**Background**
A university team needs field players for the RoboCup middle-size soccer league. Each is a self-driving soccer robot that finds, carries and shoots a ball on an 18 x 12 m indoor carpet, with no remote control. The team builds six a year. A small job shop cuts, machines and prints its parts, there is no money for moulds, and students assemble with hand tools.

**Goals**
- Drive at 1.5 m/s and accelerate at 2 m/s² in any direction without turning first.
- Keep the ball while braking and backing.
- Shoot at 5 m/s or more, with adjustable strength, and be ready again within 4 s.
- See the whole horizon, and find the ball at 7 m.
- Play for 0.7 h on one charge, at 24 V.
- Let batteries and computer be changed from outside without tools.
- Show a team-colour patch of at least 200 cm² on each of the four sides, changeable between games.

**Constraints**
- League envelope: 500 x 500 mm in plan, 800 mm high, 40 kg.
- Ball: size 5, 220 mm, 430 g. No more than a third of its diameter may lie inside the robot.
- The team's laptop measures 268 x 210 x 28 mm, weighs 1.25 kg and has its own battery.
- Another robot may shove the side or rear with 400 N at bumper height.
- Students lift the robot by hand. One grip must bear 300 N.
- One press of a stop control ends all motion and leaves the computer running. Releasing it must start nothing.
- Carpet fibre must not reach electrical parts near the floor.
- Cost aim: 6,000 euros a robot in material, bought parts and shop work, without the laptop.

---

**What the game asks of the machine**

I plan for 30 kg, well under the limit. At 2 m/s² that needs 60 N of push in the worst direction. A 400 N shove accelerates the robot at 400 / 30 = 13 m/s², which sets the loads on everything inside. Six a year rules out moulds. Flat laser-cut plates, turned parts and prints carry the design.

**Moving any way on three wheels**

1. *Three driven omni wheels, 120° apart.* Two plain driven wheels cannot move sideways. Four omni wheels need suspension to share the load, and a fourth motor and driver; the cost aim decides against them. Sideways, one wheel gives its full force and the other two half each, so the push is 1.5 times one wheel's force. Each wheel then needs 40 N, or 2.0 N m at 50 mm radius.

2. *Brushed 150 W gearmotors, 19:1.* They give 2.7 N m rated and 5.5 N m peak. At 400 rpm the rim runs at 2.09 m/s unloaded. The motors lie radially under the base plate, which leaves the space above for kicker and batteries. A 6001 bearing in each milled aluminium bracket takes the wheel's knocks. Two screws from below hold the bracket, so once the encoder cover is off, a drive drops out with its wheel and the hull stays shut.

3. *Wheels built from flat discs.* Each row has one 3 mm core between two 2 mm covers, which trap eight turned polyurethane rollers on steel pins. Two rows, staggered by half a pitch, keep a roller on the floor.

4. *Sprung idlers under the rear corners.* Three contacts leave these corners free to dip. A bought 60 mm omni wheel on a 1.5 mm spring leaf presses down with about 20 N at each. The driven wheels keep 294 - 40 = 254 N, or 85 N each on average.

**Holding a ball that may hardly enter**

5. *Four rollers as a seat.* The rule allows 73 mm of depth. Two free acetal rollers below and two driven 40 mm tyres above hold the ball 48 mm deep, 5 mm before the kick plate. Passive cheeks alone would lose it when the robot backs. The tyres run at 2.4 m/s unloaded and give 0.06 / 0.02 = 3 N each. Each tyre runs on a bearing on its motor pod, so the ball's knocks bypass the 4 mm motor shaft.

**Shooting without air**

6. *A solenoid with a capacitor bank.* A pneumatic cylinder of equal force needs about 32 mm bore at 6 bar. A hundred shots use some 37 litres of free air, which means a 2 litre bottle at about 25 bar. The solenoid needs only the battery. Its 483 N at 45 A, if held over the whole 65 mm, gives 31 J; a ball at 6 m/s carries 7.7 J. Pulse length sets the strength.

7. *A hanging lever.* The plunger lies at 122 mm, above the ball's centre at 110 mm. A lever pivoted at 215 mm brings the blow down to the ball and swings 35°. Its folded plate has a lip leaning 15° forward, screwed to the lever's toe so that it cannot whip when the buffer stops the stroke.

8. *Recharge.* The bank holds ½ x 6.72 mF x 200² = 134 J. A 45 W converter fills it in 3.0 s.

**A hull of plates and a tent**

9. *Two plates on posts.* A 5 mm base plate and a 4 mm deck stand 98 mm apart on square posts and slotted rails. A milled or welded shell would cost more at this number. Folded aluminium bumpers with rubber faces, 6 mm thick at the sides and 4 mm at the rear, take shoves.

10. *A tent over the laptop.* Four leaning struts carry the top plate; flat and hot-bent ABS sheets close the sides. The large faces carry the colour cards on hook-and-loop tape.

11. *Hand-holds in the top plate.* With 300 N on one, the weakest section, beside the stop button's hole, sees about 70 MPa if the strips before and behind the hold share the load, and under 140 MPa if the rear one takes it all. The 3 mm strut feet see about 75 MPa, or 120 MPa in that worse case. All of this is below yield. No handle stands on the plate: a low one with a 14 mm opening would take no fingers, and would invite a lift by the fingertips that can drop 30 kg on someone's feet.

**One eye for the whole horizon**

12. *A camera looking up into a hyperbolic mirror.* Several cameras would each need a lens and calibration. The 44 mm mirror sees to about 5° above the horizon. Camera and mirror housing are both located in one platform. The mirror's tube, shade and cap are bonded on one mandrel, so there are no adjusters. A second camera looks forward.

**Power and stopping**

13. *Two 12 V, 7 Ah lead batteries.* Lithium would save weight that the limit does not ask for, and costs more. The stop button breaks a live rail that feeds the drive relays, motor drivers and kicker trigger. A latch waits for a new start command. The capacitor bank is dumped when that rail falls.

**Making it**

- Plates, discs, cheeks: laser-cut aluminium; the screw holes of plates and cheeks are drilled afterwards.
- Walls, bumpers, trays: laser-cut and folded aluminium.
- Brackets and lever: milled aluminium.
- Hubs, pods, mirror and its mounts: turned aluminium.
- Solenoid shield and plunger core: machined steel, to carry the flux.
- Corner blocks, guards, encoder cover: printed PETG. Hood and hat: sintered PA12.
- Bought: gearmotors, bearings, idlers, cameras, batteries, switches, converter.

**Leads**

- Motor and encoder leads rise through bushings near the middle of the base plate.
- Battery leads are clipped under the deck, clear of the plunger.
- Camera leads run down inside the stand and along a strut.
- No lead crosses a moving joint.

**Assembly and service**

1. Bolt the solenoid to the base plate; add drives, with the foam on their motors, from below, then the encoder cover.
2. Fit bumpers, posts, idlers, cheeks and lever.
3. Fit trays, walls, rails, deck, rear wall and boards.
4. Fit the laptop shelf, struts and finished head.
5. Fit skins, hood, colour cards, stays and hat.
6. From behind, by hand: slide in batteries and laptop. Each battery door has one thumb screw, the rear panel four.

**Check against the brief**

- Envelope: met, 459 x 430 x 789 mm; still under 500 mm long, at about 495 mm, with the kick plate swung out.
- Mass: met by estimate, 30 kg; to be weighed.
- Speed: 2.09 m/s unloaded; to be tested under load.
- Acceleration: rated torque gives 54 x 1.5 / 30 = 2.7 m/s². Reaching 2 m/s² needs a friction coefficient of 40 / 85 = 0.47 on average, but the idlers relieve the rear wheel: with the centre of mass at the grips it keeps about 68 N, and sideways needs 40 / 68 = 0.59; to be tested on carpet, and the idler springs softened if it slips.
- Ball depth: met, 48 mm. Keeping the ball: to be tested.
- Shot: 6 m/s estimated; to be tested. Ready again: met by calculation, 3.0 s.
- Sight: horizon met by the mirror's geometry, but for two 2 mm stays that cross the view; the ball at 7 m is to be tested.
- Playing time: 7 Ah / 0.7 h = 10 A nominal, but at the one-hour rate lead batteries give only about 4.2 Ah, or 6 A. Rated torque takes 3 x 6 = 18 A, so a game's mean draw must be worked out, and larger batteries fitted if it exceeds 6 A; to be tested.
- Changes without tools: met.
- Colour patches: met, 242 cm² on the sides and 764 cm² front and rear.
- Laptop: met, with 2 mm of play all round.
- Shove: met at the sides. If one 32 mm side tab takes it all, the metal beside its screw hole sees 69 MPa from a shove at mid-height. At the lower edge, 4 mm sheet would see 340 MPa and bend, so the side bumpers are folded from 6 mm sheet; this brings the stress there down to 340 x (4 / 6)² = 151 MPa, against a typical yield of 193 MPa, and adds about 0.2 kg. The 4 mm rear bumper sees 88 MPa if one 115 mm tab takes it all. The printed rear corner blocks stand 3 mm proud of the rear rubber and so take a flat shove from behind first; the hold of their threaded inserts is to be tested, and the blocks set back if it fails.
- Lifting: met, at 140 MPa in the plate and 120 MPa in the feet against yields of at least 240 and 170 MPa.
- Stop: button and leads are drawn; the latch, relays and dump circuit are not in the model yet and must be drawn before release, then tested.
- Carpet fibre: the cover shields motor ends and encoders. Its slots alone would leave 5 mm and more open above the motors, where fibre can pass, so a piece of foam glued on each motor fills the slot up to the plate. Gaps of 0.5 to 1.1 mm stay beside the motors; to be tested. The wheel wells also open into the hull, the rear one beside the battery plugs; housings over the wheels are still missing and must be added.
- Cost: not costed; to be priced before release. Three drives, brushed motors, lead batteries and flat plates serve it.

Weak spots that stay open:
- The rear corner blocks hang only about 5 mm above the carpet and may touch a seam; they must be cut higher unless the team's seams prove lower.
- The drives have no holding brakes; how far the robot rolls on after a stop must be worked out, and brakes added if it is too far.
- The long folded sheets do not fit a small tumbler, so their edges need brushing by hand.

design.py (build123d, millimetres) builds the pieces and their assembly, and ends with product, the parts list, where each made piece names the folder of its shop programs. Its other words: bodies: what moves as one, the first standing still; joins: how the copies of a body hold; joints: a tree, each at 0 in the pose drawn; holds_by: the pair that keeps a setting, or hand, or load; stops: copies that meet at the end of a range; loops: pins that close a linkage; rolls: how it runs on the floor; springs: their two ends; cables: drawn only; order: each copy with the way it comes from, and how far; show: about six seconds of the product at work; along: threaded on before the wire is fixed; yearly: how many are made in a year; spec: the ratings, loads, sizes and flows of such a product; drives: what moves each axis; tools: tool points with their payload. Part 1 of 5:

FILE: design.py
"""RoboCup middle-size soccer robot: three driven omni wheels, four ball rollers, a solenoid kicker, a tent over the laptop and an all-round camera. It faces +x."""

import math

from build123d import *


# Threads, ISO metric coarse
PITCH = {2: 0.4, 3: 0.5, 4: 0.7, 5: 0.8, 6: 1, 8: 1.25, 10: 1.5}
TAP_DRILL = {2: 1.6, 3: 2.5, 4: 3.3, 5: 4.2, 6: 5, 8: 6.8, 10: 8.5}
CLEAR = {2: 2.4, 3: 3.4, 4: 4.5, 5: 5.5, 6: 6.6, 8: 9}
CLINCH_HOLE = {4: 5.4, 5: 6.4}
INSERT_D, INSERT_L = 5, 6  # heat-set insert M4
COUNTERSINK = 2.24  # ISO 10642, in thread diameters
EDGE = 0.5  # lead-in and edge break of machined pieces

# Base plate
PLATE_Z, PLATE_T = 75, 5
FLOOR = PLATE_Z + PLATE_T
PLATE_HALF, PLATE_REAR, PLATE_FRONT, PLATE_CORNER = 210, -210, 202, 12
RECESS = [(PLATE_FRONT, 113), (175, 103), (175, 84), (150, 60)]  # room for the ball and the lever
WELL_IN, WELL_OUT, WELL_W, WELL_R = 165, 209, 92, 10  # opening for a wheel
BUSHING_HOLE, BUSHING_BORE, BUSHING_D, BUSHING_LIP, BUSHING_BARB, BUSHING_NOSE = 20, 17.8, 24, 1.6, 0.5, 4  # guards for the cables
RISER_X, RISER_Y = -13, 43  # where the drives' leads come up

# Bumpers
CLEARANCE = 15
BUMPER_T, BUMPER_R, BUMPER_FLANGE, RUBBER_T = 4, 5, 38, 5
SIDE_BUMPER_L, SIDE_TAB, SIDE_END_TAB, SIDE_BUMPER_PITCH = 366, 96, 32, 60
SIDE_BUMPER_T, SIDE_BUMPER_R, SIDE_BUMPER_NOTCH = 6, 9, 17  # a shove at the lower edge would bend a tab of 4 mm
REAR_BUMPER_L, REAR_GAP, BUMPER_NOTCH = 340, 110, 11
REAR_BUMPER_X, REAR_BUMPER_YS = -188, (-145, -75, 75, 145)
BUMPER_OUT = PLATE_HALF + RUBBER_T
BLOCK_TOP_Y, BLOCK_END_Y, BLOCK_END_Z, BLOCK_SEAT = 143, 115, 38, 15  # front corner block
BLOCK_SCREW = (190, 192)
HEEL_BACK, HEEL_TOP, HEEL_KNEE, HEEL_TOE, HEEL_W = -218, 84, 26, (-196, 4), 43  # rear corner block
HEEL_SCREW_X, HEEL_SCREW_YS = -199, (183, 201)
SKID_AT, SKID_D, SKID_H, SKID_R, SKID_SUNK = (191, 176), 14, 5, 2, 0.5  # a low glide under each front corner block

# Idlers: an omni wheel under each rear corner, which a leaf spring keeps on the carpet with 20 N
IDLER_AT, IDLER_ANGLE, IDLER_R, IDLER_W, IDLER_AXLE_L = (-150, 160), 135, 30, 49, 50
IDLER_ROWS, IDLER_ROW_PITCH, IDLER_ROW_T, IDLER_DISC_R, IDLER_HUB_D, IDLER_ROLLERS = 3, 17, 9, 27, 22, 4
IDLER_ROLLER_D, IDLER_ROLLER_L = 15, 16
IDLER_CIRCLE = IDLER_R - IDLER_ROLLER_D / 2
LEAF_W, LEAF_T, LEAF_R, LEAF_TOE, LEAF_FREE = 40, 1.5, 6, 12, 6  # 6 N/mm; its knee is bent 6 degrees further than it sits
LEAF_ROOT, LEAF_SEAT_L, LEAF_SEAT_T, LEAF_PITCH = 115, 30, 3, 22  # the knee meets the base plate when the wheel has risen by 4

# Posts, rails, walls and deck
POST, POST_R, POST_H = 20, 2.5, 78
POST_XS, POST_Y = (162, -168), 183
POST_SIDE_HOLES, POST_END_HOLES = (23, 55), (30, 48)
MID_X = sum(POST_XS) / 2
INNER_Y, INNER_FRONT, INNER_REAR = POST_Y + POST / 2, POST_XS[0] + POST / 2, POST_XS[1] - POST / 2
RAIL, RAIL_Z, RAIL_L = 20, FLOOR + POST_H, INNER_FRONT - INNER_REAR
SLOT, SLOT_LIP, SLOT_W, SLOT_WALL, RAIL_CORE, RAIL_BORE = 6.2, 1.6, 11, 6.6, 7.8, 4.2  # 20 x 20 profile with slot 6
RAIL_NUT_XS, RAIL_CAP_T = (-110, 0, 110), 3
WALL_T = 2
WHEEL_NOTCH = [(55, 0), (70, 15), (135, 15), (150, 0)]  # in the side wall, above the base plate
REAR_WALL_TOP, REAR_LIP, REAR_ARCH = 192, 22, 54
FENDER_DEEP, FENDER_T, FENDER_HALF, FENDER_EAR_T, FENDER_SCREW = 25, 2.5, 66, 4, (-198, 58)  # over the rear wheel
FENDER_X = INNER_REAR - WALL_T - 0.5
PANEL_Z, FUSE_Y, SOCKET_Y, FUSE_HOLE, SOCKET_HOLE = 164, 68, 150, 15.2, 12.2
SWITCH_GUARD, SWITCH_GUARD_T, SWITCH_RIB = (56, 35, 12), 2, 4
DECK_Z, DECK_T = RAIL_Z + RAIL, 4
DECK_TOP = DECK_Z + DECK_T
PILLAR_D, PILLAR_L, PILLAR_THREAD = 14, 85, 14
GUIDE_AT, GUIDE_D, GUIDE_L, GUIDE_EAR = (193, 160), 36, DECK_Z - FLOOR, 13
CAP_D, CAP_H, CAP_BORE, CAP_FLOOR = 24, 10, 10, 4

# Drives
CENTRE_X, WHEEL_ANGLES = 12, {"left": 60, "right": -60, "rear": 180}
WHEEL_R = 50
GEAR_FACE = 152  # from the centre to a gearhead's face
GEAR_D, GEAR_L, GEAR_PILOT, GEAR_PILOT_L, GEAR_CIRCLE, GEAR_THREAD, GEAR_SCREW_HOLE = 42, 55, 28, 2, 35, 10, 4.3  # 42 mm planetary gearhead
MOTOR_D, MOTOR_L, ENCODER_D, ENCODER_L, MOTOR_TAB = 40, 71, 32, 11, 18
SHAFT_D, SHAFT_L, SHAFT_COLLAR_D, SHAFT_COLLAR_L, SHAFT_ROOT = 12, 32, 15, 4, 8
KEY, KEY_L, KEY_AT, KEY_SUNK, KEYWAY_TO = 4, 16, 22, 2.5, 7.8  # DIN 6885 A
BEARING_D, BEARING_W, BEARING_SPLIT, BEARING_SEAT, SHIM_BORE = 28, 8, 17.12, 27.98, 20  # 6001, on a DIN 988 ring
BRACKET_W, BRACKET_T, BRACKET_DROP, BRACKET_R, BRACKET_DOWEL = 44, 12, 26, 14, 8
BRACKET_SCREW, BRACKET_EARS, BRACKET_EAR_T, BRACKET_EAR_R = 33, 78, 12, 6.5
DOWEL_D, DOWEL_L, DOWEL_SEAT, DOWEL_SLIP, DOWEL_HOLE = 4, 10, 3.98, 4.03, 6
BRACKET_SLIP = 4.1  # in the base plate, where the pitch of two jig-drilled holes strays by 0.07
HUB_AT = GEAR_FACE + BRACKET_T
HUB_NOSE, HUB_PILOT, HUB_D, HUB_POCKET, HUB_BORE_L, HUB_CIRCLE = 17, 24, 52, 18, 20.5, 40
ROW_AT, ROW_PITCH, ROLLERS = 11, 22, 8  # the inner row's middle, from the hub's nose
ROLLER_D, ROLLER_L, ROLLER_PLAY = 18, 20, 0.4
ROLLER_CIRCLE = WHEEL_R - ROLLER_D / 2
BUSH_D, BUSH_BORE, BUSH_L, PIN_D, PIN_L, PIN_SLOT = 5, 3.1, 20.4, 3, 28, 3.25
ROLLER_BORE = 4.5  # stretched onto its bush, which takes the wheel's thrust
DISC_R, CORE_T, COVER_T = 47.5, 3, 2
ROW_T = CORE_T + 2 * COVER_T
STAGGER = 180 / ROLLERS
PAN_AF, PAN_Z, PAN_WALL, PAN_BOSS, PAN_CIRCLE = 140, 24, 2.5, 16, 70  # encoder cover
MOTOR_FOAM_L, MOTOR_FOAM_TOE = 12, 5  # in the cover's slots; it ends that far above the motor's axis

# Kicker
SHIELD_END, SHIELD_END_T, SHIELD_SPIGOT, SHIELD_R = 84, 10, 2, 4
KICK_Z = FLOOR + SHIELD_END / 2
SHIELD_X, SHIELD_L, SHIELD_D, SHIELD_WALL, SHIELD_BORE = 15, 115, 80, 5, 71
TIE_PITCH, TIE_L, SHIELD_FOOT_Y, LEAD_HOLE, LEAD_R = 66, 150, 22, 6, 30
BOBBIN_L, BOBBIN_D, BOBBIN_FLANGE, BOBBIN_CORE, BOBBIN_BORE, COIL_D = 109, 70.8, 3, 31, 27, 68.5
PACKING_D, PACKING_BORE, PACKING_T = 42, 33, 2.5  # squeezed by a fifth
LEAD_D, LEAD_SLEEVE_L = 4.5, 16
PLUNGER_D, PLUNGER_PLAY, STROKE, OVERRUN = 26, 0.25, 65, 7  # the buffer gives that much under a kick with no ball
SLEEVE_BORE, FRONT_FLANGE_D, FRONT_FLANGE_T, FRONT_FLANGE_CIRCLE = 32, 50, 3, 41
CUP_D, CUP_L, CUP_BORE, CUP_DEPTH, CUP_SLOT_W, CUP_SLOT_L = 75, 26, 35, 24, 8, 20
BUFFER_D, BUFFER_BORE, BUFFER_T = 68, 42, 20  # 70 Shore A; it takes 26 J at 34 %, and has room to bulge both ways
CUP_END = SHIELD_X - SHIELD_END_T - CUP_L
CORE_X, CORE_L, COLLAR_D, COLLAR_T = CUP_END - STROKE - BUFFER_T, 152, 70, 8
STUD_L, STUD_IN_CORE = 35, 15
SPRING_D, SPRING_WIRE, SPRING_COILS, SPRING_FREE = 33, 2, 11, 134
SPRING_L = CUP_DEPTH + STROKE + BUFFER_T
REST_W, REST_H, REST_T, REST_SCREW_Y, REST_PAD_D, REST_PAD_T = 70, 56, 15, 28, 28, 10
REST_X = CORE_X - COLLAR_T - REST_PAD_T
PIVOT_X, PIVOT_Z, PIVOT_D = 170, 215, 12
NOSE_L = PIVOT_X - CORE_X - CORE_L  # up to the cross pin
FORK_W, FORK_BACK, FORK_R, CROSS_PIN_HOLE = 12.4, 30, 4.5, 8.1
LEVER_T, LEVER_R, LEVER_L, LEVER_HEEL, LEVER_CORNER, LEVER_BORE, LEVER_SLOT = 12, 15, 142, 11, 6, 18, 8.2
ARM = PIVOT_Z - KICK_Z
SWING = math.degrees(math.atan(STROKE / ARM))
HUB_SLEEVE_L, HUB_SLEEVE_D, SPACER_D, SPACER_WALL, SPACER_PLAY = 36, 22, 16, 1.5, 0.5
KICK_PLATE_W, KICK_PLATE_T, KICK_PLATE_TOP, KICK_PLATE_KNEE, KICK_SCREW = 86, 3, 40, 118, 52
KICK_LIP, KICK_LIP_ANGLE, KICK_RETURN, KICK_RETURN_ANGLE = 26, 15, 16, 60
KICK_LIP_SCREW, KICK_LIP_HOLE = 12, 4.8  # a flush screw holds the lip to the lever's toe, so that it cannot whip when the buffer stops the kick

# Ball cheeks, ball rollers and hood. A size 5 ball seats on four rollers, 5 before the kick plate and 48 deep; the upper two spin it backward and so draw it in
CHEEK_Y, CHEEK_T = 90, 10
CHEEK_BACK, CHEEK_FRONT, CHEEK_BLEND = 115, 218, 8
CHEEK_FEET, CHEEK_DECK_X = (125, 160), 127
CHEEK_WINDOW = (143, 132, 36, 52)  # middle and size
CHEEK_BROW = [(140, 242), (181, 238), (203, 205)]  # under the hood
HOOD, HOOD_R, HOOD_HALF, HOOD_EDGE_R = [(130, 259), (204, 246), (215, 209)], 30, 109, 20  # crown, brow and rim
NOSE, NOSE_R, NOSE_HALF, NOSE_EDGE_R = [(150, 252), (219, 250), (226, 209)], 22, 26, 9  # the raised middle
HOOD_T, HOOD_GAP, HOOD_BOSS, HOOD_SCREWS = 2.5, 0.5, 9, [(159, 226), (185, 218)]
PAD_X, PAD_Z, PAD_D, PAD_H = 200, 123, 36, 80  # half round; it turns a ball that comes in askew
TOE_AT, TOE_R, LOWER_D, LOWER_W, LOWER_AXLE_L, LOWER_PLAY, LOWER_RECESS = (207, 55), 26, 44, 35, 30, 0.5, 14  # the free lower rollers
POD_AT, POD_LOBE, POD_FACE_Y = (218, 186), 23, 73  # the driven upper rollers
POD_D, POD_L, POD_BORE, POD_FLOOR, POD_FLANGE_D, POD_FLANGE_T, POD_CIRCLE, POD_PLAY = 30, 68, 25, 3, 44, 4, 37, 0.2
POD_SEAT = POD_FACE_Y - CHEEK_Y - CHEEK_T
POD_LEAD_D, POD_LEAD_HOLE, POD_LEAD_AT, POD_LEAD_ANGLE, POD_CAP_T, POD_CAP_L = 3, 5, 59.5, 200, 2, 4  # the lead leaves backward and down
GROMMET_D, GROMMET_LIP, GROMMET_GROOVE = 8, 1.2, 3.2
SPINNER_D, SPINNER_L, SPINNER_PILOT, SPINNER_PILOT_L, SPINNER_PITCH, SPINNER_THREAD = 24, 55, 8, 2.5, 17, 6  # 24 mm planetary gear motor
SPINDLE_D, SPINDLE_L, SPINDLE_ROOT, SPINDLE_FLAT, SPINDLE_FLAT_L = 4, 25, 6, 0.5, 11
TYRE_D, TYRE_W, TYRE_R, TYRE_AT, TYRE_HUB_D, TYRE_LIP_D, TYRE_LIP_T, TYRE_BORE = 40, 20, 7, 5, 24, 28, 1, 23.3
TYRE_BEARING_BORE, TYRE_BEARING_D, TYRE_BEARING_W, TYRE_BEARING_SPLIT, TYRE_BEARING_AT = 10, 19, 5, 12.9, 12  # 6800, under the tread
POD_NECK_D, POD_NECK_FLATS, POD_JOURNAL = 12, 10.2, 9.99  # the flats let the motor's screws pass; the journal is g6
TYRE_SEAT, TYRE_MOUTH, TYRE_LEAD_IN, TYRE_RELIEF_D, TYRE_RELIEF = 18.99, 19.5, 1, 17, 0.5  # the seat is M7, and its shoulder touches the outer ring only
POD_TIP = TYRE_BEARING_AT + TYRE_BEARING_W
SET_SCREW_AT, SET_SCREW_L = 21, 8

# Batteries
BATTERY_L, BATTERY_W, BATTERY_H, BATTERY_X, BATTERY_Y = 151, 65, 94, -90, 119
TERMINAL_X, TERMINAL_PITCH, TERMINAL_H = -50, 45, 6
BOOT, BOOT_BARREL_D, BOOT_BARREL_AT, BOOT_REACH = (9, 4, 12), 6, 9, 10
PULL_W, PULL_T, PULL_GLUED, PULL_FREE = 20, 1.5, 50, 30
TRAY_T, TRAY_EAR, TRAY_LIP, TRAY_LIP_L, TRAY_LIP_X, TRAY_STOP_H, TRAY_STOP_W = 2, 22, 10, 50, -10, 14, 60
STRAP_X, STRAP_W, STRAP_SCREW, STRAP_PLAY = 35, 30, 60, 0.8
XT60, XT60_KEY, XT60_PITCH, XT60_NOSE, XT60_SOCKET_L, XT60_PLUG_L, XT60_CUP = (15.5, 8.2), 2.5, 7.2, 7, 16, 20, 4
HOLDER_X, HOLDER_Y, HOLDER_WALL, HOLDER_FOOT_T, HOLDER_FOOT_L, HOLDER_SCREWS = -130, 47, 3.5, 5, 46, (24, 38)
BATTERY_Z = FLOOR + TRAY_T + BATTERY_W / 2
HATCH_IN, HATCH_OUT, HATCH_TOP = 38, 170, 148  # in the rear wall; each battery slides out backward
DOOR_T, DOOR_LAP, DOOR_TOP, DOOR_EAR, DOOR_SCREW_Z, DOOR_NOTCH = 3, 4, 150, 12, 168, [(68, 0), (68, 6), (48, 6), (34, 18)]
DOOR_TAB_YS, DOOR_TAB_W, DOOR_TAB_L, DOOR_SLOT, DOOR_PLAY = (98, 124), 15, 4, 5, 0.2
DOOR_BLOCK_L, DOOR_BLOCK_PITCH, DOOR_PAD, DOOR_PAD_Y = 36, 24, (58, 55, 20), 135  # the pad is squeezed by a quarter
LINK_D, LINK_X, LINK_CLIP_Y = 4, -90, 28  # the lead between the batteries is held up under the deck, clear of the plunger
MAIN_LEAD_D, MAIN_CLIP_X = 3.5, -60  # so are both main leads, where they cross over it

# Boards
BOARD_T, STANDOFF, BOARD_INSET, BOARD_HOLE, BOARD_R = 1.6, 8, 5, 3.2, 3
BOARD_Z = DECK_TOP + STANDOFF
DRIVER_SIZE, DRIVER_X, DRIVER_YS = (76, 70), -100, {"left": 76, "right": -76, "rear": 0}
DRIVER_PLUGS = {"supply": (14, -29), "motor": (30, 0), "encoder": (-10, 29), "bus in": (-30, 13), "bus out": (-30, -13)}
POWER_SIZE, POWER_AT = (140, 90), (12, 130)
POWER_PLUGS = {"battery": (-63, 0), "left": (-52, -38), "rear": (-38, -38), "right": (-24, -38), "charger": (-10, -38), "stop": (52, 39), "bus": (18, -39), "kicker": (36, -39), "usb": (60, 14),
               "left ball": (64, -19.5), "right ball": (64, -29.5)}
KICKER_SIZE, KICKER_AT = (110, 150), (72, 0)
KICKER_PLUGS = {"charge": (-47, -36), "coil": (-47, 0), "trigger": (-47, 36)}
GUARD_POST, GUARD_WALL, GUARD_GAP, GUARD_H, GUARD_SLOT = 50, 2, 2, 58, (6, 46)
CHARGER_AT, CHARGER, CHARGER_PITCH, CHARGER_EAR_T = (10, -132), (90, 50, 28), 102, 2
POWER_RISER, LAPTOP_RISER, BALL_RISER = (-42, 72), (-90, SOCKET_Y), (122, 145)

# Laptop
LAPTOP, LAPTOP_X, LAPTOP_BASE, LAPTOP_R = (210, 268, 28), 10, 20, 8
SHELF_Z, SHELF_T, SHELF_LIP, SHELF_PLAY, SHELF_CORNER, SHELF_PITCH, MAT_T = DECK_TOP + PILLAR_L, 2, 14, 2, 12, (170, 244), 4
LAPTOP_Z = SHELF_Z + SHELF_T + MAT_T
HEAD_ROOM = 11  # hole in the mat for a screw's head
BELT_Y, BELT_W, BELT_T = 75, 25, 1.5
PORT_XS, PORT_Z, PORT, PLUG_GRIP = (10, -20, -50), 14, (12, 4.5, 10), (16, 8, 24)
JACK_X, JACK_D, JACK_GRIP_D = -78, 5.5, 10  # the laptop's supply

# Tent
TENT_TOP, TOP_T, SKIN_T, MARKER_T = 450, 5, 3, 0.5
LEAN = {"front": 20, "rear": 25}
RIDGE_X = {"front": 68, "rear": -33}
RETURN = {"front": 36, "rear": 20}  # how far a panel folds round the gable
PANEL_TOP, PANEL_BOTTOM = {"front": 449, "rear": 441}, {"front": 182.5, "rear": 196.5}
STRUT_W, STRUT_T, STRUT_SCREWS, STRUT_TOP_SCREW = 20, 12, (45, 145, 245), 9
STRUT_Y = INNER_Y - STRUT_T / 2
CAMERA_LEAD_D, STOP_LEAD_D, CLIP_AT = 4, 2, 95  # the leads of the cameras and of the stop button are clipped to the left struts
THUMB_SCREWS, RETURN_SLOT = (22, 256), 9  # the rear panel comes off by hand
REAR_MARKER_AT, VENT, VENT_PITCH, VENTS = 34, (5, 26), 15, 21
FOOT, FOOT_T, FOOT_L, FOOT_HOLE = 20, 3, 14, 13
FOOT_Y = INNER_Y - STRUT_T - FOOT_HOLE
GABLE_SETBACK, HOOD_GAP_HALF, HOOD_GAP_Z = 3.5, 104, 244.5
MARKER_W, MARKER_L = 382, 200
SIDE_MARKER_Z, SIDE_MARKER_REAR = (237, 427), (-92, -19)
TOP_REAR, TONGUE_HALF, TOP_RISER = -38, 52, (-15, 0)
HOLD_AT, HOLD, HOLD_R = (25, 124), (38, 96), 5  # a hand-hold on each side, over the centre of mass
GRIP_L, GRIP_WALL, GRIP_DEEP = 86, 3, 12
STOP_AT, STOP_HOLE = (-20, 72), 22.3  # beside the cameras, far above ball and bumpers

# Head
HEAD_X, STAND_PITCH = -28, 76
UPRIGHT_W, UPRIGHT_T, UPRIGHT_X, UPRIGHT_PITCH = 30, 12, 4, 18  # the flat front uprights
PLATFORM, PLATFORM_R, PLATFORM_Z = 96, 10, TENT_TOP + PILLAR_L
HOUSING_Z = PLATFORM_Z + PLATE_T
HOUSING_D, HOUSING_H, HOUSING_TOP_D, HOUSING_TOP, HOUSING_CIRCLE = 96, 30, 78, 45, 86
HOUSING_BORE, HOUSING_BORE_L, HOUSING_ROOM, HOUSING_ROOM_L = 76, 24, 68, 40
WINDOW_W, WINDOW_H, WINDOW_ANGLE = 46, 26, 135  # fingers reach the lens's rings here with the mirror in place
SPIGOT_L, GLUE_GAP = 4, 0.6
OUTER_TUBE_D, INNER_TUBE_D, TUBE_WALL = 90, 50, 2
SHADE_Z, SHADE_H, SHADE_TOP_D, SHADE_TOP, SHADE_BORE, SHADE_PILOT, SHADE_PILOT_L, SHADE_CIRCLE = HOUSING_Z + HOUSING_TOP, 27, 40, 39, 32, 36, 3, 43
MIRROR_CAP_Z, MIRROR_CAP_D, MIRROR_CAP_T, MIRROR_PILOT, MIRROR_PILOT_L = 686, 56, 6, 12, 2
INNER_TUBE_L = MIRROR_CAP_Z - SHADE_Z - SHADE_H
MIRROR_D, MIRROR_H, MIRROR_A, MIRROR_B = 44, 14, 50.5, 31.5  # half axes of the hyperbola
MIRROR_Z = MIRROR_CAP_Z - 2 - MIRROR_H
NEEDLE_D, NEEDLE_TIP, NEEDLE_L, NEEDLE_NECK = 6, 1.5, 34, 12
OMNI_CAMERA, OMNI_NOSE_D, OMNI_NOSE_L, OMNI_PITCH = (40, 40, 16), 28, 5.5, 28
OMNI_LENS_D, OMNI_LENS_L, LENS_RINGS, LENS_LOCK_D, LENS_LOCK_L = 30, 28, ((0.15, 0.3), (0.55, 0.45)), 3, 5
C_MOUNT, C_MOUNT_L = 25.4, 4  # 1 inch, 32 threads an inch
EYE_X, EYE, EYE_LENS_D, EYE_LENS_L, EYE_BLOCK, EYE_BLOCK_H, EYE_PITCH = 20, (36, 40, 40), 40, 28, 30, 27, 18
EYE_Z = TENT_TOP + EYE_BLOCK_H + EYE[2] / 2
HAT_Z, HAT_H, HAT_TILT, HAT_R, HAT_WALL, HAT_FLOOR, HAT_GROOVE = 705, 60, 12, 8, 2.5, 5, 3
HAT_SIDE = [(93, 0), (100, 27), (88, 62), (70, 84)]
HAT_PAD_D, HAT_PAD_OUT, HAT_PAD_R = 40, 107, 4  # a round pad on either side
LUG_ANGLE, LUG_OUT, LUG_W, LUG_T, LUG_ZS, LUG_HOLE = 45, 115, 12, 8, (9, 32), 3  # two pairs of lugs, opposite each other, so that the stays' pulls balance
HAT_BOSS, HAT_CIRCLE, HAT_PILOT, HAT_PILOT_L, HAT_PLAY = 9, 140, 2.3, 10, 0.4
HAT_KEY, HAT_NOTCH, HAT_NOTCH_DEEP = 7.7, 8, 3.5  # two keys in the groove keep the hat from turning
OUTER_TUBE_L = HAT_Z + HAT_GROOVE - HOUSING_Z - HOUSING_H
DISC_D, DISC_T = 214, 2
ANCHOR = [(-45, 0), (50, 0), (44, 27), (-3, 32), (-21, 46), (-35, 46), (-45, 36)]
ANCHOR_T, ANCHOR_XS, ANCHOR_SCREW_Z, STAY_D, STAY_THREAD = 12, (-30, 30), 14, 2, 7
STAY_Y = INNER_Y + WALL_T + ANCHOR_T / 2
STAY_Z = FLOOR + max(z for _, z in ANCHOR) - STAY_THREAD
LUG_TOP = HAT_Z + LUG_ZS[1] + LUG_T
STAY_KNEES, STAY_BEND_R, STAY_TOP, STAY_TOP_THREAD = (TENT_TOP + 4, HAT_Z + 4), 6, LUG_TOP + 7, 14  # it rises through an ear of the top plate, and leans in from there to the lugs
STAY_EAR_W, STAY_EAR_OUT = 20, 6
STAY_SHIFT = Vector(LUG_OUT * math.cos(math.radians(LUG_ANGLE)), LUG_OUT * math.sin(math.radians(LUG_ANGLE)) - STAY_Y)

# Bought parts
CAP_HEAD = {3: (5.5, 2.5), 4: (7, 3), 5: (8.5, 4), 6: (10, 5), 8: (13, 6)}  # diameter, key
BUTTON_HEAD = {3: (5.7, 1.65, 2), 4: (7.6, 2.2, 2.5), 5: (9.5, 2.75, 3), 6: (10.5, 3.3, 4)}  # diameter, height, key
CLINCH_BODY = {4: 7.9, 5: 8.7}
SHOULDER_D, SHOULDER_HEAD, SHOULDER_HEAD_H, SHOULDER_THREAD_L = 8, 13, 5.5, 11  # ISO 7379, M6
WASHER = {2: (2.2, 5, 0.3), 4: (4.3, 9, 0.8), 6: (6.4, 12, 1.6), 8: (8.4, 16, 1.6)}  # ISO 7089: bore, outside, thickness
CLEVIS_D, CLEVIS_L, CLEVIS_HEAD, CLEVIS_HEAD_H, CLEVIS_HOLE, CLEVIS_END = 8, 35, 14, 3, 2, 3.5  # ISO 2341 B
SPLIT_D, SPLIT_LEGS, SPLIT_EYE, SPLIT_EYE_H, SPLIT_OPEN = 1.75, (16, 18.5), 3.5, 4, 60  # ISO 1234
CLIP_W, CLIP_T, CLIP_BEND, CLIP_GAP, CLIP_HOLE, CLIP_REACH, CLIP_END = 10, 1.2, 1, 0.2, 4.4, 8, 5  # P-clip: its screw lies CLIP_REACH beside the cable
STANDOFF_AF, STANDOFF_STUD = 5.5, 6
HAMMER_L, HAMMER_W, HAMMER_T, HAMMER_RIB = 10, 5.8, 3.1, 1.3
STOP_D, STOP_COLLAR, STOP_COLLAR_H, STOP_HEAD, STOP_HEAD_H, STOP_RISE, STOP_TRAVEL, STOP_NECK, STOP_DEEP, STOP_PANEL = 22, 29.5, 11, 30, 19, 39, 5, 13, 47, 2
SWITCH_BODY, SWITCH_RIM, SWITCH_RIM_H, SWITCH_PITCH, SWITCH_TILT, SWITCH_STUD_PITCH, SWITCH_STUD_L = (51, 19, 38), (32, 19), 2.2, 42.2, 8, 28, 13
THUMB_HEAD, THUMB_HEAD_H, THUMB_L, THUMB_KNURL = 16, 3.5, 12, 24  # DIN 653
FUSE_D, FUSE_DEEP = 15, 36
SOCKET_D, SOCKET_DEEP, SOCKET_TAG, SOCKET_TAG_Y, SOCKET_NUT_H = 12, 14, 4.5, 4, 4.3
GX_FLANGE, GX_FRONT, GX_BACK, GX_CUP, GX_BORE, GX_PINS = 15, 7.5, 8.5, 3.5, 9.6, 5.4  # GX12

UP = (Align.CENTER, Align.CENTER, Align.MIN)
DOWN = (Align.CENTER, Align.CENTER, Align.MAX)
SIDES = (-1, 1)  # right, left


# Helpers


def sin(angle):
    return math.sin(math.radians(angle))


def cos(angle):
    return math.cos(math.radians(angle))


def tan(angle):
    return math.tan(math.radians(angle))


def facing(point, way):
    """A place whose z axis points that way."""
    return Location(Plane(origin=point, z_dir=way))


def both(*points):
    """The points and their twins across the middle plane."""
    return [(x, side * y) for x, y in points for side in SIDES]


def grid(centre, along, across):
    return [(centre[0] + i * along / 2, centre[1] + j * across / 2) for i in SIDES for j in SIDES]


def ring(diameter, count, start=0):
    return [(diameter / 2 * cos(start + 360 * k / count), diameter / 2 * sin(start + 360 * k / count)) for k in range(count)]


def radial(angle, out, across=0):
    """A point in plan, measured along and across a wheel's axis."""
    return CENTRE_X + out * cos(angle) - across * sin(angle), out * sin(angle) + across * cos(angle)


def holes(diameter, points):
    """Round openings in the sketch at hand."""
    with Locations(*points):
        Circle(diameter / 2, mode=Mode.SUBTRACT)


def drilled(diameter, depth, places):
    with Locations(*places):
        Cylinder(diameter / 2, depth, align=DOWN, mode=Mode.SUBTRACT)


def tapped(thread, depth, places):
    """Blind threads, with the tap drill three pitches deeper."""
    drilled(thread, depth, places)
    drilled(TAP_DRILL[thread], depth + 3 * PITCH[thread], places)


def outline(points):
    """A polygon in the sketch at hand, whichever way round its corners are listed."""
    turn = sum(a[0] * b[1] - b[0] * a[1] for a, b in zip(points, [*points[1:], points[0]]))
    Polygon(*(points if turn > 0 else points[::-1]), align=None)


def corners(sketch, *points):
    return [min(sketch.vertices(), key=lambda v: math.dist((v.X, v.Y), p)) for p in points]


def rims(part, *circles):
    """The circular edges of a round piece at these (diameter, z)."""
    return [e for e in part.edges().filter_by(GeomType.CIRCLE) if any(abs(2 * e.radius - d) < 0.01 and abs(e.arc_center.Z - z) < 0.01 for d, z in circles)]


def folded(path, thickness, radius):
    """Section of a folded sheet: one face follows the path, and the sheet lies to its left."""
    ways = [(Vector(*b) - Vector(*a)).normalized() for a, b in zip(path, path[1:])]
    lefts = [Vector(-w.Y, w.X) for w in ways]
    shifts = [lefts[0], *((a + b) / (1 + a.dot(b)) for a, b in zip(lefts, lefts[1:])), lefts[-1]]
    other = [(x + s.X * thickness, y + s.Y * thickness) for (x, y), s in zip(path, shifts)]
    with BuildSketch(mode=Mode.PRIVATE) as section:
        outline([*path, *other[::-1]])
        for k in range(1, len(path) - 1):
            inner, outer = (other[k], path[k]) if ways[k - 1].cross(ways[k]).Z > 0 else (path[k], other[k])
            fillet(corners(section, inner), radius)
            fillet(corners(section, outer), radius + thickness)
    return section.sketch


def slope(end):
    """The frame of a sloping face: x across, y up the slope, z outward; its origin lies on the ridge, under the panel."""
    way = 1 if end == "front" else -1
    return Location(Plane(origin=(RIDGE_X[end], 0, TENT_TOP), x_dir=(0, way, 0), z_dir=(way * cos(LEAN[end]), 0, sin(LEAN[end]))))


def along_slope(end, z, out=0):
    """How far up the slope the height z lies."""
    return (z - TENT_TOP - out * sin(LEAN[end])) / cos(LEAN[end])


def slope_x(end, z, inside=0):
    """Where a sloping face, or a plane that far inside it, passes the height z."""
    return RIDGE_X[end] + (1 if end == "front" else -1) * ((TENT_TOP - z) * tan(LEAN[end]) - inside / cos(LEAN[end]))


def board_holes(size, centre=(0, 0)):
    return grid(centre, size[0] - 2 * BOARD_INSET, size[1] - 2 * BOARD_INSET)


def mirror_sag(r):
    return MIRROR_A * (math.hypot(1, r / MIRROR_B) - 1)


# Hole patterns that two pieces share
POST_SPOTS = both(*((x, POST_Y) for x in POST_XS))
SIDE_BUMPER_SPOTS = grid((MID_X, 0), SIDE_BUMPER_PITCH, 2 * POST_Y)
SKID_SPOTS = both(SKID_AT)
IDLERS = [Location(Plane(origin=(IDLER_AT[0], s * IDLER_AT[1], IDLER_R), x_dir=(0, 0, 1), z_dir=(cos(IDLER_ANGLE), s * sin(IDLER_ANGLE), 0))) for s in SIDES]
LEAF_SPOTS = [tuple((idler * Pos(0, s * LEAF_PITCH / 2, -LEAF_ROOT)).position)[:2] for idler in IDLERS for s in SIDES]
LEAF_FACE = -IDLER_AXLE_L / 2 - WASHER[6][2]
REAR_BUMPER_SPOTS = [(REAR_BUMPER_X, y) for y in REAR_BUMPER_YS]
HEEL_SPOTS = both(*((HEEL_SCREW_X, y) for y in HEEL_SCREW_YS))
CHEEK_SPOTS = both(*((x, CHEEK_Y + CHEEK_T / 2) for x in CHEEK_FEET))
CHEEK_DECK_SPOTS = both((CHEEK_DECK_X, CHEEK_Y + CHEEK_T / 2))
SHIELD_SPOTS = grid((SHIELD_X + SHIELD_L / 2, 0), SHIELD_L + SHIELD_END_T, 2 * SHIELD_FOOT_Y)
BRACKET_SPOTS = [radial(a, GEAR_FACE + BRACKET_T / 2, s * BRACKET_SCREW) for a in WHEEL_ANGLES.values() for s in SIDES]
DOWEL_SPOTS = [radial(a, GEAR_FACE + BRACKET_T / 2, s * BRACKET_DOWEL) for a in WHEEL_ANGLES.values() for s in SIDES]
PAN_SPOTS = [radial(a, PAN_CIRCLE) for a in (30, 150, 270)]
STRAP_SPOTS = both(*((BATTERY_X + STRAP_X, BATTERY_Y + s * STRAP_SCREW) for s in SIDES))
HOLDER_SPOTS = both(*((HOLDER_X + x, HOLDER_Y) for x in HOLDER_SCREWS))
DOOR_BLOCK_SPOTS = both(*((INNER_REAR + POST / 2, BATTERY_Y + s * DOOR_BLOCK_PITCH / 2) for s in SIDES))
REST_SPOTS = both((REST_X - REST_T / 2, REST_SCREW_Y))
LINK_CLIP_SPOTS = both((LINK_X + LINK_D / 2 + CLIP_REACH, LINK_CLIP_Y))
MAIN_CLIP_SPOT = (MAIN_CLIP_X + MAIN_LEAD_D + CLIP_REACH, 0)
RAIL_NUT_SPOTS = both(*((x, POST_Y) for x in RAIL_NUT_XS))
FOOT_SPOTS = both(*((slope_x(end, DECK_TOP + FOOT_HOLE, STRUT_W / 2), FOOT_Y) for end in LEAN))
STRUT_TOP_SPOTS = both(*((slope_x(end, TENT_TOP - TOP_T, STRUT_TOP_SCREW), STRUT_Y) for end in LEAN))
PANEL_SPOTS = {end: [(p.X, p.Z) for p in ((slope(end) * Pos(0, -s, -STRUT_W / 2)).position for s in STRUT_SCREWS)] for end in LEAN}
SHELF_SPOTS = grid((LAPTOP_X, 0), *SHELF_PITCH)
SMALL_BOARD_SPOTS = [p for y in DRIVER_YS.values() for p in board_holes(DRIVER_SIZE, (DRIVER_X, y))] + board_holes(POWER_SIZE, POWER_AT)
KICKER_BOARD_SPOTS = board_holes(KICKER_SIZE, KICKER_AT)
CHARGER_SPOTS = [(CHARGER_AT[0] + s * CHARGER_PITCH / 2, CHARGER_AT[1]) for s in SIDES]
DECK_RISERS = [*both((RISER_X, RISER_Y)), (RISER_X, 0), POWER_RISER, LAPTOP_RISER, BALL_RISER]
STAND_SPOTS = grid((HEAD_X, 0), STAND_PITCH, STAND_PITCH)
STAND_FEET = STAND_SPOTS[:2] + grid((UPRIGHT_X, 0), UPRIGHT_PITCH, STAND_PITCH)
STAY_SPOTS = both((HEAD_X, STAY_Y))
HOUSING_DOWELS = ring(HOUSING_CIRCLE, 2, WINDOW_ANGLE - 90)
EYE_SPOTS = both((EYE_X, EYE_PITCH / 2))
KICK_SEAT = facing((0, -KICK_SCREW, 0), (1, 0, 0))  # both on the back of the kick plate
KICK_LIP_SEAT = Pos(0, -KICK_PLATE_KNEE) * Rot(0, 0, KICK_LIP_ANGLE) * facing((0, -KICK_LIP_SCREW, 0), (1, 0, 0))
POD_SPOTS = ring(POD_CIRCLE, 3, 60)
HAT_TOP = Pos(0, 0, HAT_H) * Rot(0, HAT_TILT, 0)


# Chassis


def make_base_plate():
    with BuildPart() as plate:
        with BuildSketch() as plan:
            half = [(PLATE_REAR, PLATE_HALF), (PLATE_FRONT - PLATE_CORNER, PLATE_HALF), (PLATE_FRONT, PLATE_HALF - PLATE_CORNER), *RECESS]
            outline(half + [(x, -y) for x, y in reversed(half)])
            fillet(corners(plan, *both(*RECESS[2:], RECESS[0])), PLATE_T)
            for angle in WHEEL_ANGLES.values():
                with Locations(radial(angle, (WELL_IN + WELL_OUT) / 2)):
                    RectangleRounded(WELL_OUT - WELL_IN, WELL_W, WELL_R, rotation=angle, mode=Mode.SUBTRACT)
            holes(BUSHING_HOLE, both((RISER_X, RISER_Y)))
            with Locations(*both(*((INNER_REAR - WALL_T - DOOR_T - DOOR_PLAY + DOOR_SLOT / 2, y) for y in DOOR_TAB_YS))):
                Rectangle(DOOR_SLOT, DOOR_TAB_W + 1, mode=Mode.SUBTRACT)
            holes(CLINCH_HOLE[5], BRACKET_SPOTS)
            holes(CLEAR[6], SHIELD_SPOTS + REST_SPOTS)
            holes(CLEAR[5], POST_SPOTS + SIDE_BUMPER_SPOTS + CHEEK_SPOTS + both(GUIDE_AT))
            holes(CLEAR[4], HEEL_SPOTS)
            holes(BRACKET_SLIP, DOWEL_SPOTS)  # reamed
            holes(5, both(BLOCK_SCREW))  # tapped
            holes(4, PAN_SPOTS + STRAP_SPOTS + HOLDER_SPOTS + both(FENDER_SCREW))  # tapped
        extrude(amount=PLATE_T)
        with Locations(*((*p, PLATE_T) for p in REAR_BUMPER_SPOTS + LEAF_SPOTS)):  # the batteries slide over these heads
            CounterSinkHole(CLEAR[5] / 2, COUNTERSINK * 5 / 2, counter_sink_angle=90)
    return plate.part


def bumper_section(thickness=BUMPER_T, radius=BUMPER_R):
    """The face stands on y = 0 and the flange lies under z = 0."""
    return folded([(0, CLEARANCE - PLATE_Z), (0, 0), (-BUMPER_FLANGE, 0)], thickness, radius)


def make_side_bumper():
    notch = (SIDE_BUMPER_L - SIDE_TAB) / 2 - SIDE_END_TAB
    with BuildPart() as bumper:
        with BuildSketch(Plane.YZ):
            add(bumper_section(SIDE_BUMPER_T, SIDE_BUMPER_R))
        extrude(amount=SIDE_BUMPER_L / 2, both=True)
        with Locations(*((s * (SIDE_TAB + notch) / 2, 0, 0) for s in SIDES)):
            Box(notch, 3 * BUMPER_FLANGE, 2 * SIDE_BUMPER_NOTCH, mode=Mode.SUBTRACT)  # a wheel passes here on either side
        drilled(CLEAR[5], SIDE_BUMPER_T, [(x - MID_X, POST_Y - PLATE_HALF) for x in POST_XS])
        drilled(CLINCH_HOLE[5], SIDE_BUMPER_T, [(s * SIDE_BUMPER_PITCH / 2, POST_Y - PLATE_HALF) for s in SIDES])
    return bumper.part


def make_rear_bumper():
    with BuildPart() as bumper:
        with BuildSketch(Plane.YZ):
            add(bumper_section())
        extrude(amount=REAR_BUMPER_L / 2, both=True)
        Box(REAR_GAP, 3 * BUMPER_FLANGE, 2 * BUMPER_NOTCH, mode=Mode.SUBTRACT)
        drilled(CLINCH_HOLE[5], BUMPER_T, [(y, PLATE_REAR - REAR_BUMPER_X) for y in REAR_BUMPER_YS])
    return bumper.part


def rubber_strip(length):
    with BuildPart() as strip:
        with BuildSketch():
            RectangleRounded(length, FLOOR - CLEARANCE, 2)
        extrude(amount=RUBBER_T)
    return strip.part


def make_side_rubber():
    return rubber_strip(SIDE_BUMPER_L)


def make_rear_rubber():
    return rubber_strip(REAR_BUMPER_L)


def make_left_corner_block():
    back = MID_X + SIDE_BUMPER_L / 2
    with BuildPart() as block:
        with BuildSketch(Plane.YZ.offset(back)) as face:
            outline([(BUMPER_OUT, CLEARANCE), (BUMPER_OUT, PLATE_Z), (BLOCK_TOP_Y, PLATE_Z), (BLOCK_END_Y, BLOCK_END_Z), (BLOCK_END_Y, CLEARANCE)])
            fillet(corners(face, (BLOCK_END_Y, CLEARANCE), (BLOCK_END_Y, BLOCK_END_Z)), 6)
        extrude(amount=PLATE_FRONT - back)
        chamfer(block.edges().filter_by(Axis.Z).group_by(Axis.Y)[-1].sort_by(Axis.X)[-1], PLATE_CORNER)
        seats = [facing((*p, CLEARANCE), (0, 0, -1)) for p in (GUIDE_AT, BLOCK_SCREW)]
        drilled(CLEAR[5], PLATE_Z - CLEARANCE, seats)
        drilled(10, PLATE_Z - CLEARANCE - BLOCK_SEAT, seats)
        drilled(INSERT_D, INSERT_L + 3, [facing((*SKID_AT, CLEARANCE), (0, 0, -1))])
    return block.part


def make_right_corner_block():
    with BuildPart() as block:
        add(mirror(make_left_corner_block(), about=Plane.XZ, mode=Mode.PRIVATE))
    return block.part


def make_skid():
    """It hangs under z = 0."""
    with BuildPart() as skid:
        Cylinder(SKID_D / 2, SKID_H, align=DOWN)
        fillet(rims(skid, (SKID_D, -SKID_H)), SKID_R)
        with Locations(facing((0, 0, -SKID_H), (0, 0, -1))):
            CounterSinkHole(CLEAR[4] / 2, COUNTERSINK * 4 / 2 + SKID_SUNK, counter_sink_angle=90)
    return skid.part


def make_heel_block():
    front = MID_X - SIDE_BUMPER_L / 2
    middle = sum(HEEL_SCREW_YS) / 2
    with BuildPart() as block:
        with BuildSketch(Plane.XZ) as face:
            outline([(front, PLATE_Z), (front, CLEARANCE), HEEL_TOE, (HEEL_BACK, HEEL_KNEE), (HEEL_BACK, HEEL_TOP), (PLATE_REAR, HEEL_TOP), (PLATE_REAR, PLATE_Z)])
            fillet(corners(face, HEEL_TOE, (HEEL_BACK, HEEL_KNEE), (HEEL_BACK, HEEL_TOP)), 3)
        extrude(amount=HEEL_W / 2, both=True)
        drilled(INSERT_D, INSERT_L + 3, [(HEEL_SCREW_X, y - middle, PLATE_Z) for y in HEEL_SCREW_YS])
    return block.part


def make_idler_spring():
    """The wheel's axle runs along z, and x points up."""
    top = PLATE_Z - LEAF_SEAT_T - IDLER_R
    with BuildPart() as leaf:
        with BuildSketch(Plane.XZ):
            add(folded([(top, -LEAF_ROOT - LEAF_SEAT_L / 2), (top, LEAF_FACE), (-LEAF_TOE, LEAF_FACE)], LEAF_T, LEAF_R))
        extrude(amount=LEAF_W / 2, both=True)
        fillet(leaf.edges().filter_by(GeomType.LINE).filter_by(lambda e: abs(e.length - LEAF_T) < 0.01), LEAF_R)
        drilled(CLEAR[6], LEAF_T, [(0, 0, LEAF_FACE)])
        drilled(CLEAR[5], LEAF_T, [facing((top, s * LEAF_PITCH / 2, -LEAF_ROOT), (1, 0, 0)) for s in SIDES])
    return leaf.part


def make_spring_seat():
    with BuildPart() as seat:
        with BuildSketch():
            RectangleRounded(LEAF_SEAT_L, LEAF_W, LEAF_R)
            holes(CLEAR[5], both((0, LEAF_PITCH / 2)))
        extrude(amount=LEAF_SEAT_T)
    return seat.part


def make_corner_post():
    with BuildPart() as post:
        with BuildSketch():
            RectangleRounded(POST, POST, POST_R)
        extrude(amount=POST_H)
        tapped(5, PILLAR_THREAD, [Pos(0, 0, POST_H), facing((0, 0, 0), (0, 0, -1))])
        drilled(4, POST, [facing((0, POST / 2, z), (0, 1, 0)) for z in POST_SIDE_HOLES])
        drilled(4, POST, [facing((POST / 2, 0, z), (1, 0, 0)) for z in POST_END_HOLES])
    return post.part


def rail_outline():
    """Corners of the slotted 20 x 20 section."""
    half, floor = RAIL / 2, RAIL_CORE / 2
    flank = [(half, SLOT / 2), (half - SLOT_LIP, SLOT / 2), (half - SLOT_LIP, SLOT_W / 2), (SLOT_WALL, SLOT_W / 2), (floor, floor - SLOT_WALL + SLOT_W / 2)]
    quarter = [(half, 1 - half), *((x, -y) for x, y in flank), *flank[::-1], (half, half - 1)]
    return [(x * cos(a) - y * sin(a), x * sin(a) + y * cos(a)) for a in (0, 90, 180, 270) for x, y in quarter]


def make_side_rail():
    with BuildPart() as rail:
        with BuildSketch(Plane.YZ):
            outline(rail_outline())
            Circle(RAIL_BORE / 2, mode=Mode.SUBTRACT)
        extrude(amount=RAIL_L / 2, both=True)
        drilled(CLEAR[5], RAIL, [(x - MID_X, 0, RAIL / 2) for x in POST_XS])
    return rail.part


def make_left_wall():
    with BuildPart() as wall:
        with BuildSketch():
            add(folded([(INNER_REAR, INNER_Y), (INNER_FRONT, INNER_Y), (INNER_FRONT, CHEEK_Y + CHEEK_T + 0.5)], WALL_T, WALL_T))
        extrude(amount=POST_H)
        with BuildSketch(Plane.XZ.offset(-INNER_Y)):
            outline(WHEEL_NOTCH)
            with Locations(*((x, z) for x in POST_XS for z in POST_SIDE_HOLES), *((x, ANCHOR_SCREW_Z) for x in ANCHOR_XS)):
                Circle(CLEAR[4] / 2)
        extrude(amount=-WALL_T, mode=Mode.SUBTRACT)
        drilled(CLEAR[4], WALL_T, [facing((INNER_FRONT + WALL_T, POST_Y, z), (1, 0, 0)) for z in POST_END_HOLES])
    return wall.part


def make_right_wall():
    with BuildPart() as wall:
        add(mirror(make_left_wall(), about=Plane.XZ, mode=Mode.PRIVATE))
    return wall.part

def make_rear_wall():
    with BuildPart() as wall:
        with BuildSketch(Plane.XZ):
            add(folded([(0, FLOOR), (0, REAR_WALL_TOP), (REAR_LIP, REAR_WALL_TOP)], WALL_T, WALL_T))
        extrude(amount=INNER_Y + WALL_T, both=True)
        with BuildSketch(Plane.YZ):
            for diameter, spots in ((2 * REAR_ARCH, [(0, WHEEL_R)]), (FUSE_HOLE, [(s * FUSE_Y, PANEL_Z) for s in SIDES]), (SOCKET_HOLE, [(s * SOCKET_Y, PANEL_Z) for s in SIDES]),
                                    (CLEAR[3], [(s * SWITCH_PITCH / 2, PANEL_Z) for s in SIDES]), (CLEAR[4], [(s * BATTERY_Y, DOOR_SCREW_Z) for s in SIDES]),
                                    (CLEAR[4], [(s * POST_Y, FLOOR + z) for s in SIDES for z in POST_END_HOLES])):
                with Locations(*spots):
                    Circle(diameter / 2)
            with Locations((0, PANEL_Z)):
                Rectangle(*(size + 0.5 for size in SWITCH_RIM))
            with Locations(*((s * (HATCH_IN + HATCH_OUT) / 2, FLOOR) for s in SIDES)):
                RectangleRounded(HATCH_OUT - HATCH_IN, 2 * (HATCH_TOP - FLOOR), WALL_T)
        extrude(amount=-WALL_T, mode=Mode.SUBTRACT)
        fillet([e for e in wall.edges().filter_by(Axis.X) if abs(abs(e.center().Y) - HATCH_IN) < 0.01 and e.center().Z < WHEEL_R + REAR_ARCH], WALL_T)
    return wall.part


def make_switch_guard():
    """Two ribs keep ball and opponents off the rocker."""
    along, across, height = SWITCH_GUARD
    with BuildPart() as guard:
        with BuildSketch():
            RectangleRounded(along, across, 2)
            Rectangle(*(size + 1 for size in SWITCH_RIM), mode=Mode.SUBTRACT)
            holes(CLEAR[3], [(s * SWITCH_PITCH / 2, 0) for s in SIDES])
        extrude(amount=height)
        with Locations((0, 0, SWITCH_GUARD_T)):
            Box(along, across - 2 * SWITCH_RIB, height, align=UP, mode=Mode.SUBTRACT)
        fillet(guard.edges().filter_by(Axis.X).group_by(Axis.Z)[-1], 1)
    return guard.part


def make_wheel_guard():
    """Keeps the hand that reaches for the main switch out of the rear wheel. It lies behind x = 0."""
    with BuildPart() as guard:
        with BuildSketch(Plane.YZ):
            with Locations((0, WHEEL_R)):
                Circle(REAR_ARCH + FENDER_T)
            with Locations((0, FLOOR)):
                Rectangle(2 * FENDER_HALF, FENDER_EAR_T, align=(Align.CENTER, Align.MIN))
                Rectangle(2 * FENDER_HALF, 2 * FLOOR, align=(Align.CENTER, Align.MAX), mode=Mode.SUBTRACT)
        extrude(amount=-FENDER_DEEP)
        with BuildSketch(Plane.YZ):
            with Locations((0, WHEEL_R)):
                Circle(REAR_ARCH)
        extrude(amount=FENDER_T - FENDER_DEEP, mode=Mode.SUBTRACT)
        drilled(CLEAR[4], FENDER_EAR_T, [(x - FENDER_X, y, FLOOR + FENDER_EAR_T) for x, y in both(FENDER_SCREW)])
    return guard.part


def make_deck():
    notch_x, notch_y = CHEEK_BROW[0][0] - 0.5, CHEEK_Y + CHEEK_T + 0.5
    with BuildPart() as deck:
        with BuildSketch() as plan:
            half = [(INNER_REAR, INNER_Y), (INNER_FRONT, INNER_Y), (INNER_FRONT, notch_y), (notch_x, notch_y)]
            outline(half + [(x, -y) for x, y in reversed(half)])
            with Locations(*both((GUIDE_AT[0] - GUIDE_EAR, GUIDE_AT[1]))):
                SlotCenterToCenter(2 * GUIDE_EAR, 2 * GUIDE_EAR)
            fillet(corners(plan, *both((INNER_FRONT, GUIDE_AT[1] - GUIDE_EAR), (INNER_FRONT, GUIDE_AT[1] + GUIDE_EAR), (INNER_FRONT, notch_y))), DECK_T)
            holes(BUSHING_HOLE, DECK_RISERS)
            holes(CLEAR[5], both(GUIDE_AT) + SHELF_SPOTS)
            holes(CLINCH_HOLE[4], FOOT_SPOTS)
            holes(CLEAR[4], RAIL_NUT_SPOTS + CHEEK_DECK_SPOTS + DOOR_BLOCK_SPOTS)
            holes(4, [*LINK_CLIP_SPOTS, MAIN_CLIP_SPOT])  # tapped
            holes(3, SMALL_BOARD_SPOTS + KICKER_BOARD_SPOTS + CHARGER_SPOTS)  # tapped
        extrude(amount=DECK_T)
        with Locations(*((*p, DECK_T) for p in POST_SPOTS)):
            CounterSinkHole(CLEAR[5] / 2, COUNTERSINK * 5 / 2, counter_sink_angle=90)
    return deck.part


def round_post(length):
    with BuildPart() as post:
        Cylinder(PILLAR_D / 2, length, align=UP)
        chamfer(post.edges().filter_by(GeomType.CIRCLE), EDGE)
        tapped(5, PILLAR_THREAD, [Pos(0, 0, length), facing((0, 0, 0), (0, 0, -1))])
    return post.part


def make_pillar():
    return round_post(PILLAR_L)


def make_guide_post():
    return round_post(GUIDE_L)


def make_guide_sleeve():
    with BuildPart() as sleeve:
        with BuildSketch():
            Circle(GUIDE_D / 2)
            Circle(PILLAR_D / 2, mode=Mode.SUBTRACT)
        extrude(amount=GUIDE_L)
    return sleeve.part


def make_guide_cap():
    with BuildPart() as cap:
        Cylinder(CAP_D / 2, CAP_H, align=UP)
        chamfer(rims(cap, (CAP_D, CAP_H)), 3)
        chamfer(rims(cap, (CAP_D, 0)), EDGE)
        drilled(CLEAR[5], CAP_H, [(0, 0, CAP_H)])
        drilled(CAP_BORE, CAP_H - CAP_FLOOR, [(0, 0, CAP_H)])
    return cap.part


# Drives


def make_motor_bracket():
    """Its screws go in from below, so that a drive drops out with its wheel while the hull stays shut."""
    top = PLATE_Z - WHEEL_R
    with BuildPart() as bracket:
        with BuildSketch() as face:
            with Locations((0, (top - BRACKET_DROP) / 2)):
                Rectangle(BRACKET_W, top + BRACKET_DROP)
            with Locations((0, top - BRACKET_EAR_T / 2)):
                Rectangle(BRACKET_EARS, BRACKET_EAR_T)
            fillet(face.vertices().group_by(Axis.Y)[0], BRACKET_R)
            fillet(corners(face, *((s * BRACKET_W / 2, top - BRACKET_EAR_T) for s in SIDES)), BRACKET_EAR_R)
            Circle(BEARING_SEAT / 2, mode=Mode.SUBTRACT)  # N7, for the gearhead's pilot and the 6001 bearing
        extrude(amount=BRACKET_T)
        chamfer(bracket.faces().filter_by(Plane.XY).edges(), 0.3)
        drilled(GEAR_SCREW_HOLE, BRACKET_T, [(*p, BRACKET_T) for p in ring(GEAR_CIRCLE, 4, 45)])
        drilled(CLEAR[5], BRACKET_EAR_T, [facing((s * BRACKET_SCREW, top, BRACKET_T / 2), (0, 1, 0)) for s in SIDES])
        dowels = [facing((s * BRACKET_DOWEL, top, BRACKET_T / 2), (0, 1, 0)) for s in SIDES]
        drilled(DOWEL_SEAT, DOWEL_HOLE, dowels)
        drilled(DOWEL_D - 0.2, DOWEL_HOLE + 1, dowels)
    return bracket.part


def make_wheel_hub():
    first, last = ROW_AT + ROW_T / 2, ROW_AT + ROW_PITCH - ROW_T / 2
    end = last + ROW_T
    with BuildPart() as hub:
        with BuildSketch(Plane.XZ):
            outline([(SHAFT_D / 2, 0), (HUB_NOSE / 2, 0), (HUB_NOSE / 2, 1), (HUB_PILOT / 2, 1), (HUB_PILOT / 2, first), (HUB_D / 2, first), (HUB_D / 2, last), (HUB_PILOT / 2, last),
                     (HUB_PILOT / 2, end), (HUB_POCKET / 2, end), (HUB_POCKET / 2, HUB_BORE_L), (SHAFT_D / 2, HUB_BORE_L)])
        revolve(axis=Axis.Z)
        chamfer(rims(hub, (HUB_PILOT, 1), (HUB_PILOT, end), (HUB_D, first), (HUB_D, last), (SHAFT_D, 0), (HUB_POCKET, end)), EDGE)
        Box(KEYWAY_TO, KEY, HUB_BORE_L, align=(Align.MIN, Align.CENTER, Align.MIN), mode=Mode.SUBTRACT)  # DIN 6885 keyway
        drilled(4, last - first, [(*p, last) for p in ring(HUB_CIRCLE, 4, STAGGER / 2)])
    return hub.part


def roller_disc(thickness, pin_slots):
    """The screw holes stand a quarter pitch off, so that a row turned over is staggered."""
    with BuildPart() as disc:
        with BuildSketch():
            Circle(DISC_R)
            with PolarLocations(ROLLER_CIRCLE, ROLLERS):
                RectangleRounded(ROLLER_D + 3 * ROLLER_PLAY, ROLLER_L + 2 * ROLLER_PLAY, 1, mode=Mode.SUBTRACT)
                if pin_slots:
                    Rectangle(PIN_SLOT, PIN_L + ROLLER_PLAY, mode=Mode.SUBTRACT)
            Circle(HUB_PILOT / 2 + 0.1, mode=Mode.SUBTRACT)
            holes(CLEAR[4], ring(HUB_CIRCLE, 4, STAGGER / 2))
        extrude(amount=thickness)
    return disc.part


def make_wheel_core():
    return roller_disc(CORE_T, True)


def make_wheel_cover():
    return roller_disc(COVER_T, False)


def barrel_roller(wheel_r, diameter, length, bore):
    end = math.sqrt(wheel_r**2 - length**2 / 4) - wheel_r + diameter / 2
    with BuildPart() as roller:
        with BuildSketch(Plane.XZ):
            with BuildLine():
                Polyline((end, -length / 2), (bore / 2, -length / 2), (bore / 2, length / 2), (end, length / 2))
                ThreePointArc((end, length / 2), (diameter / 2, 0), (end, -length / 2))  # part of the wheel's rim
            make_face()
        revolve(axis=Axis.Z)
    return roller.part


def make_roller():
    return barrel_roller(WHEEL_R, ROLLER_D, ROLLER_L, ROLLER_BORE)


def make_roller_bush():
    with BuildPart() as bush:
        Cylinder(BUSH_D / 2, BUSH_L)
        chamfer(rims(bush, (BUSH_D, BUSH_L / 2)), 0.3)
        Cylinder(BUSH_BORE / 2, BUSH_L, mode=Mode.SUBTRACT)
    return bush.part


def make_encoder_cover():
    height = PLATE_Z - PAN_Z
    spots = [(x - CENTRE_X, y) for x, y in PAN_SPOTS]
    with BuildPart() as cover:
        with BuildSketch() as plan:
            RegularPolygon(PAN_AF / 2, 6, major_radius=False, rotation=30)
            fillet(plan.vertices(), 10)
        extrude(amount=height)
        with BuildSketch(Plane.XY.offset(PAN_WALL)) as room:
            RegularPolygon(PAN_AF / 2 - PAN_WALL, 6, major_radius=False, rotation=30)
            fillet(room.vertices(), 10 - PAN_WALL)
        extrude(amount=height, mode=Mode.SUBTRACT)
        with Locations(*spots):
            Cylinder(PAN_BOSS / 2, height, align=UP)
        for angle in WHEEL_ANGLES.values():
            with BuildSketch(Plane(origin=(0, 0, height), x_dir=(0, 0, 1), z_dir=(cos(angle), sin(angle), 0))):
                SlotCenterToCenter(2 * (PLATE_Z - WHEEL_R), MOTOR_D + 1)
            extrude(amount=PAN_AF, mode=Mode.SUBTRACT)
        drilled(CLEAR[4], height, [(*p, height) for p in spots])
    return cover.part


def make_motor_foam():
    """Fills the encoder cover's slot between a motor and the base plate. The motor's axis runs along z, and x points down."""
    with BuildPart() as foam:
        with BuildSketch():
            with Locations((-MOTOR_FOAM_TOE, 0)):
                Rectangle(PLATE_Z - WHEEL_R - MOTOR_FOAM_TOE, MOTOR_D + 1, align=(Align.MAX, Align.CENTER))
            Circle(MOTOR_D / 2, mode=Mode.SUBTRACT)
        extrude(amount=MOTOR_FOAM_L / 2, both=True)
    return foam.part
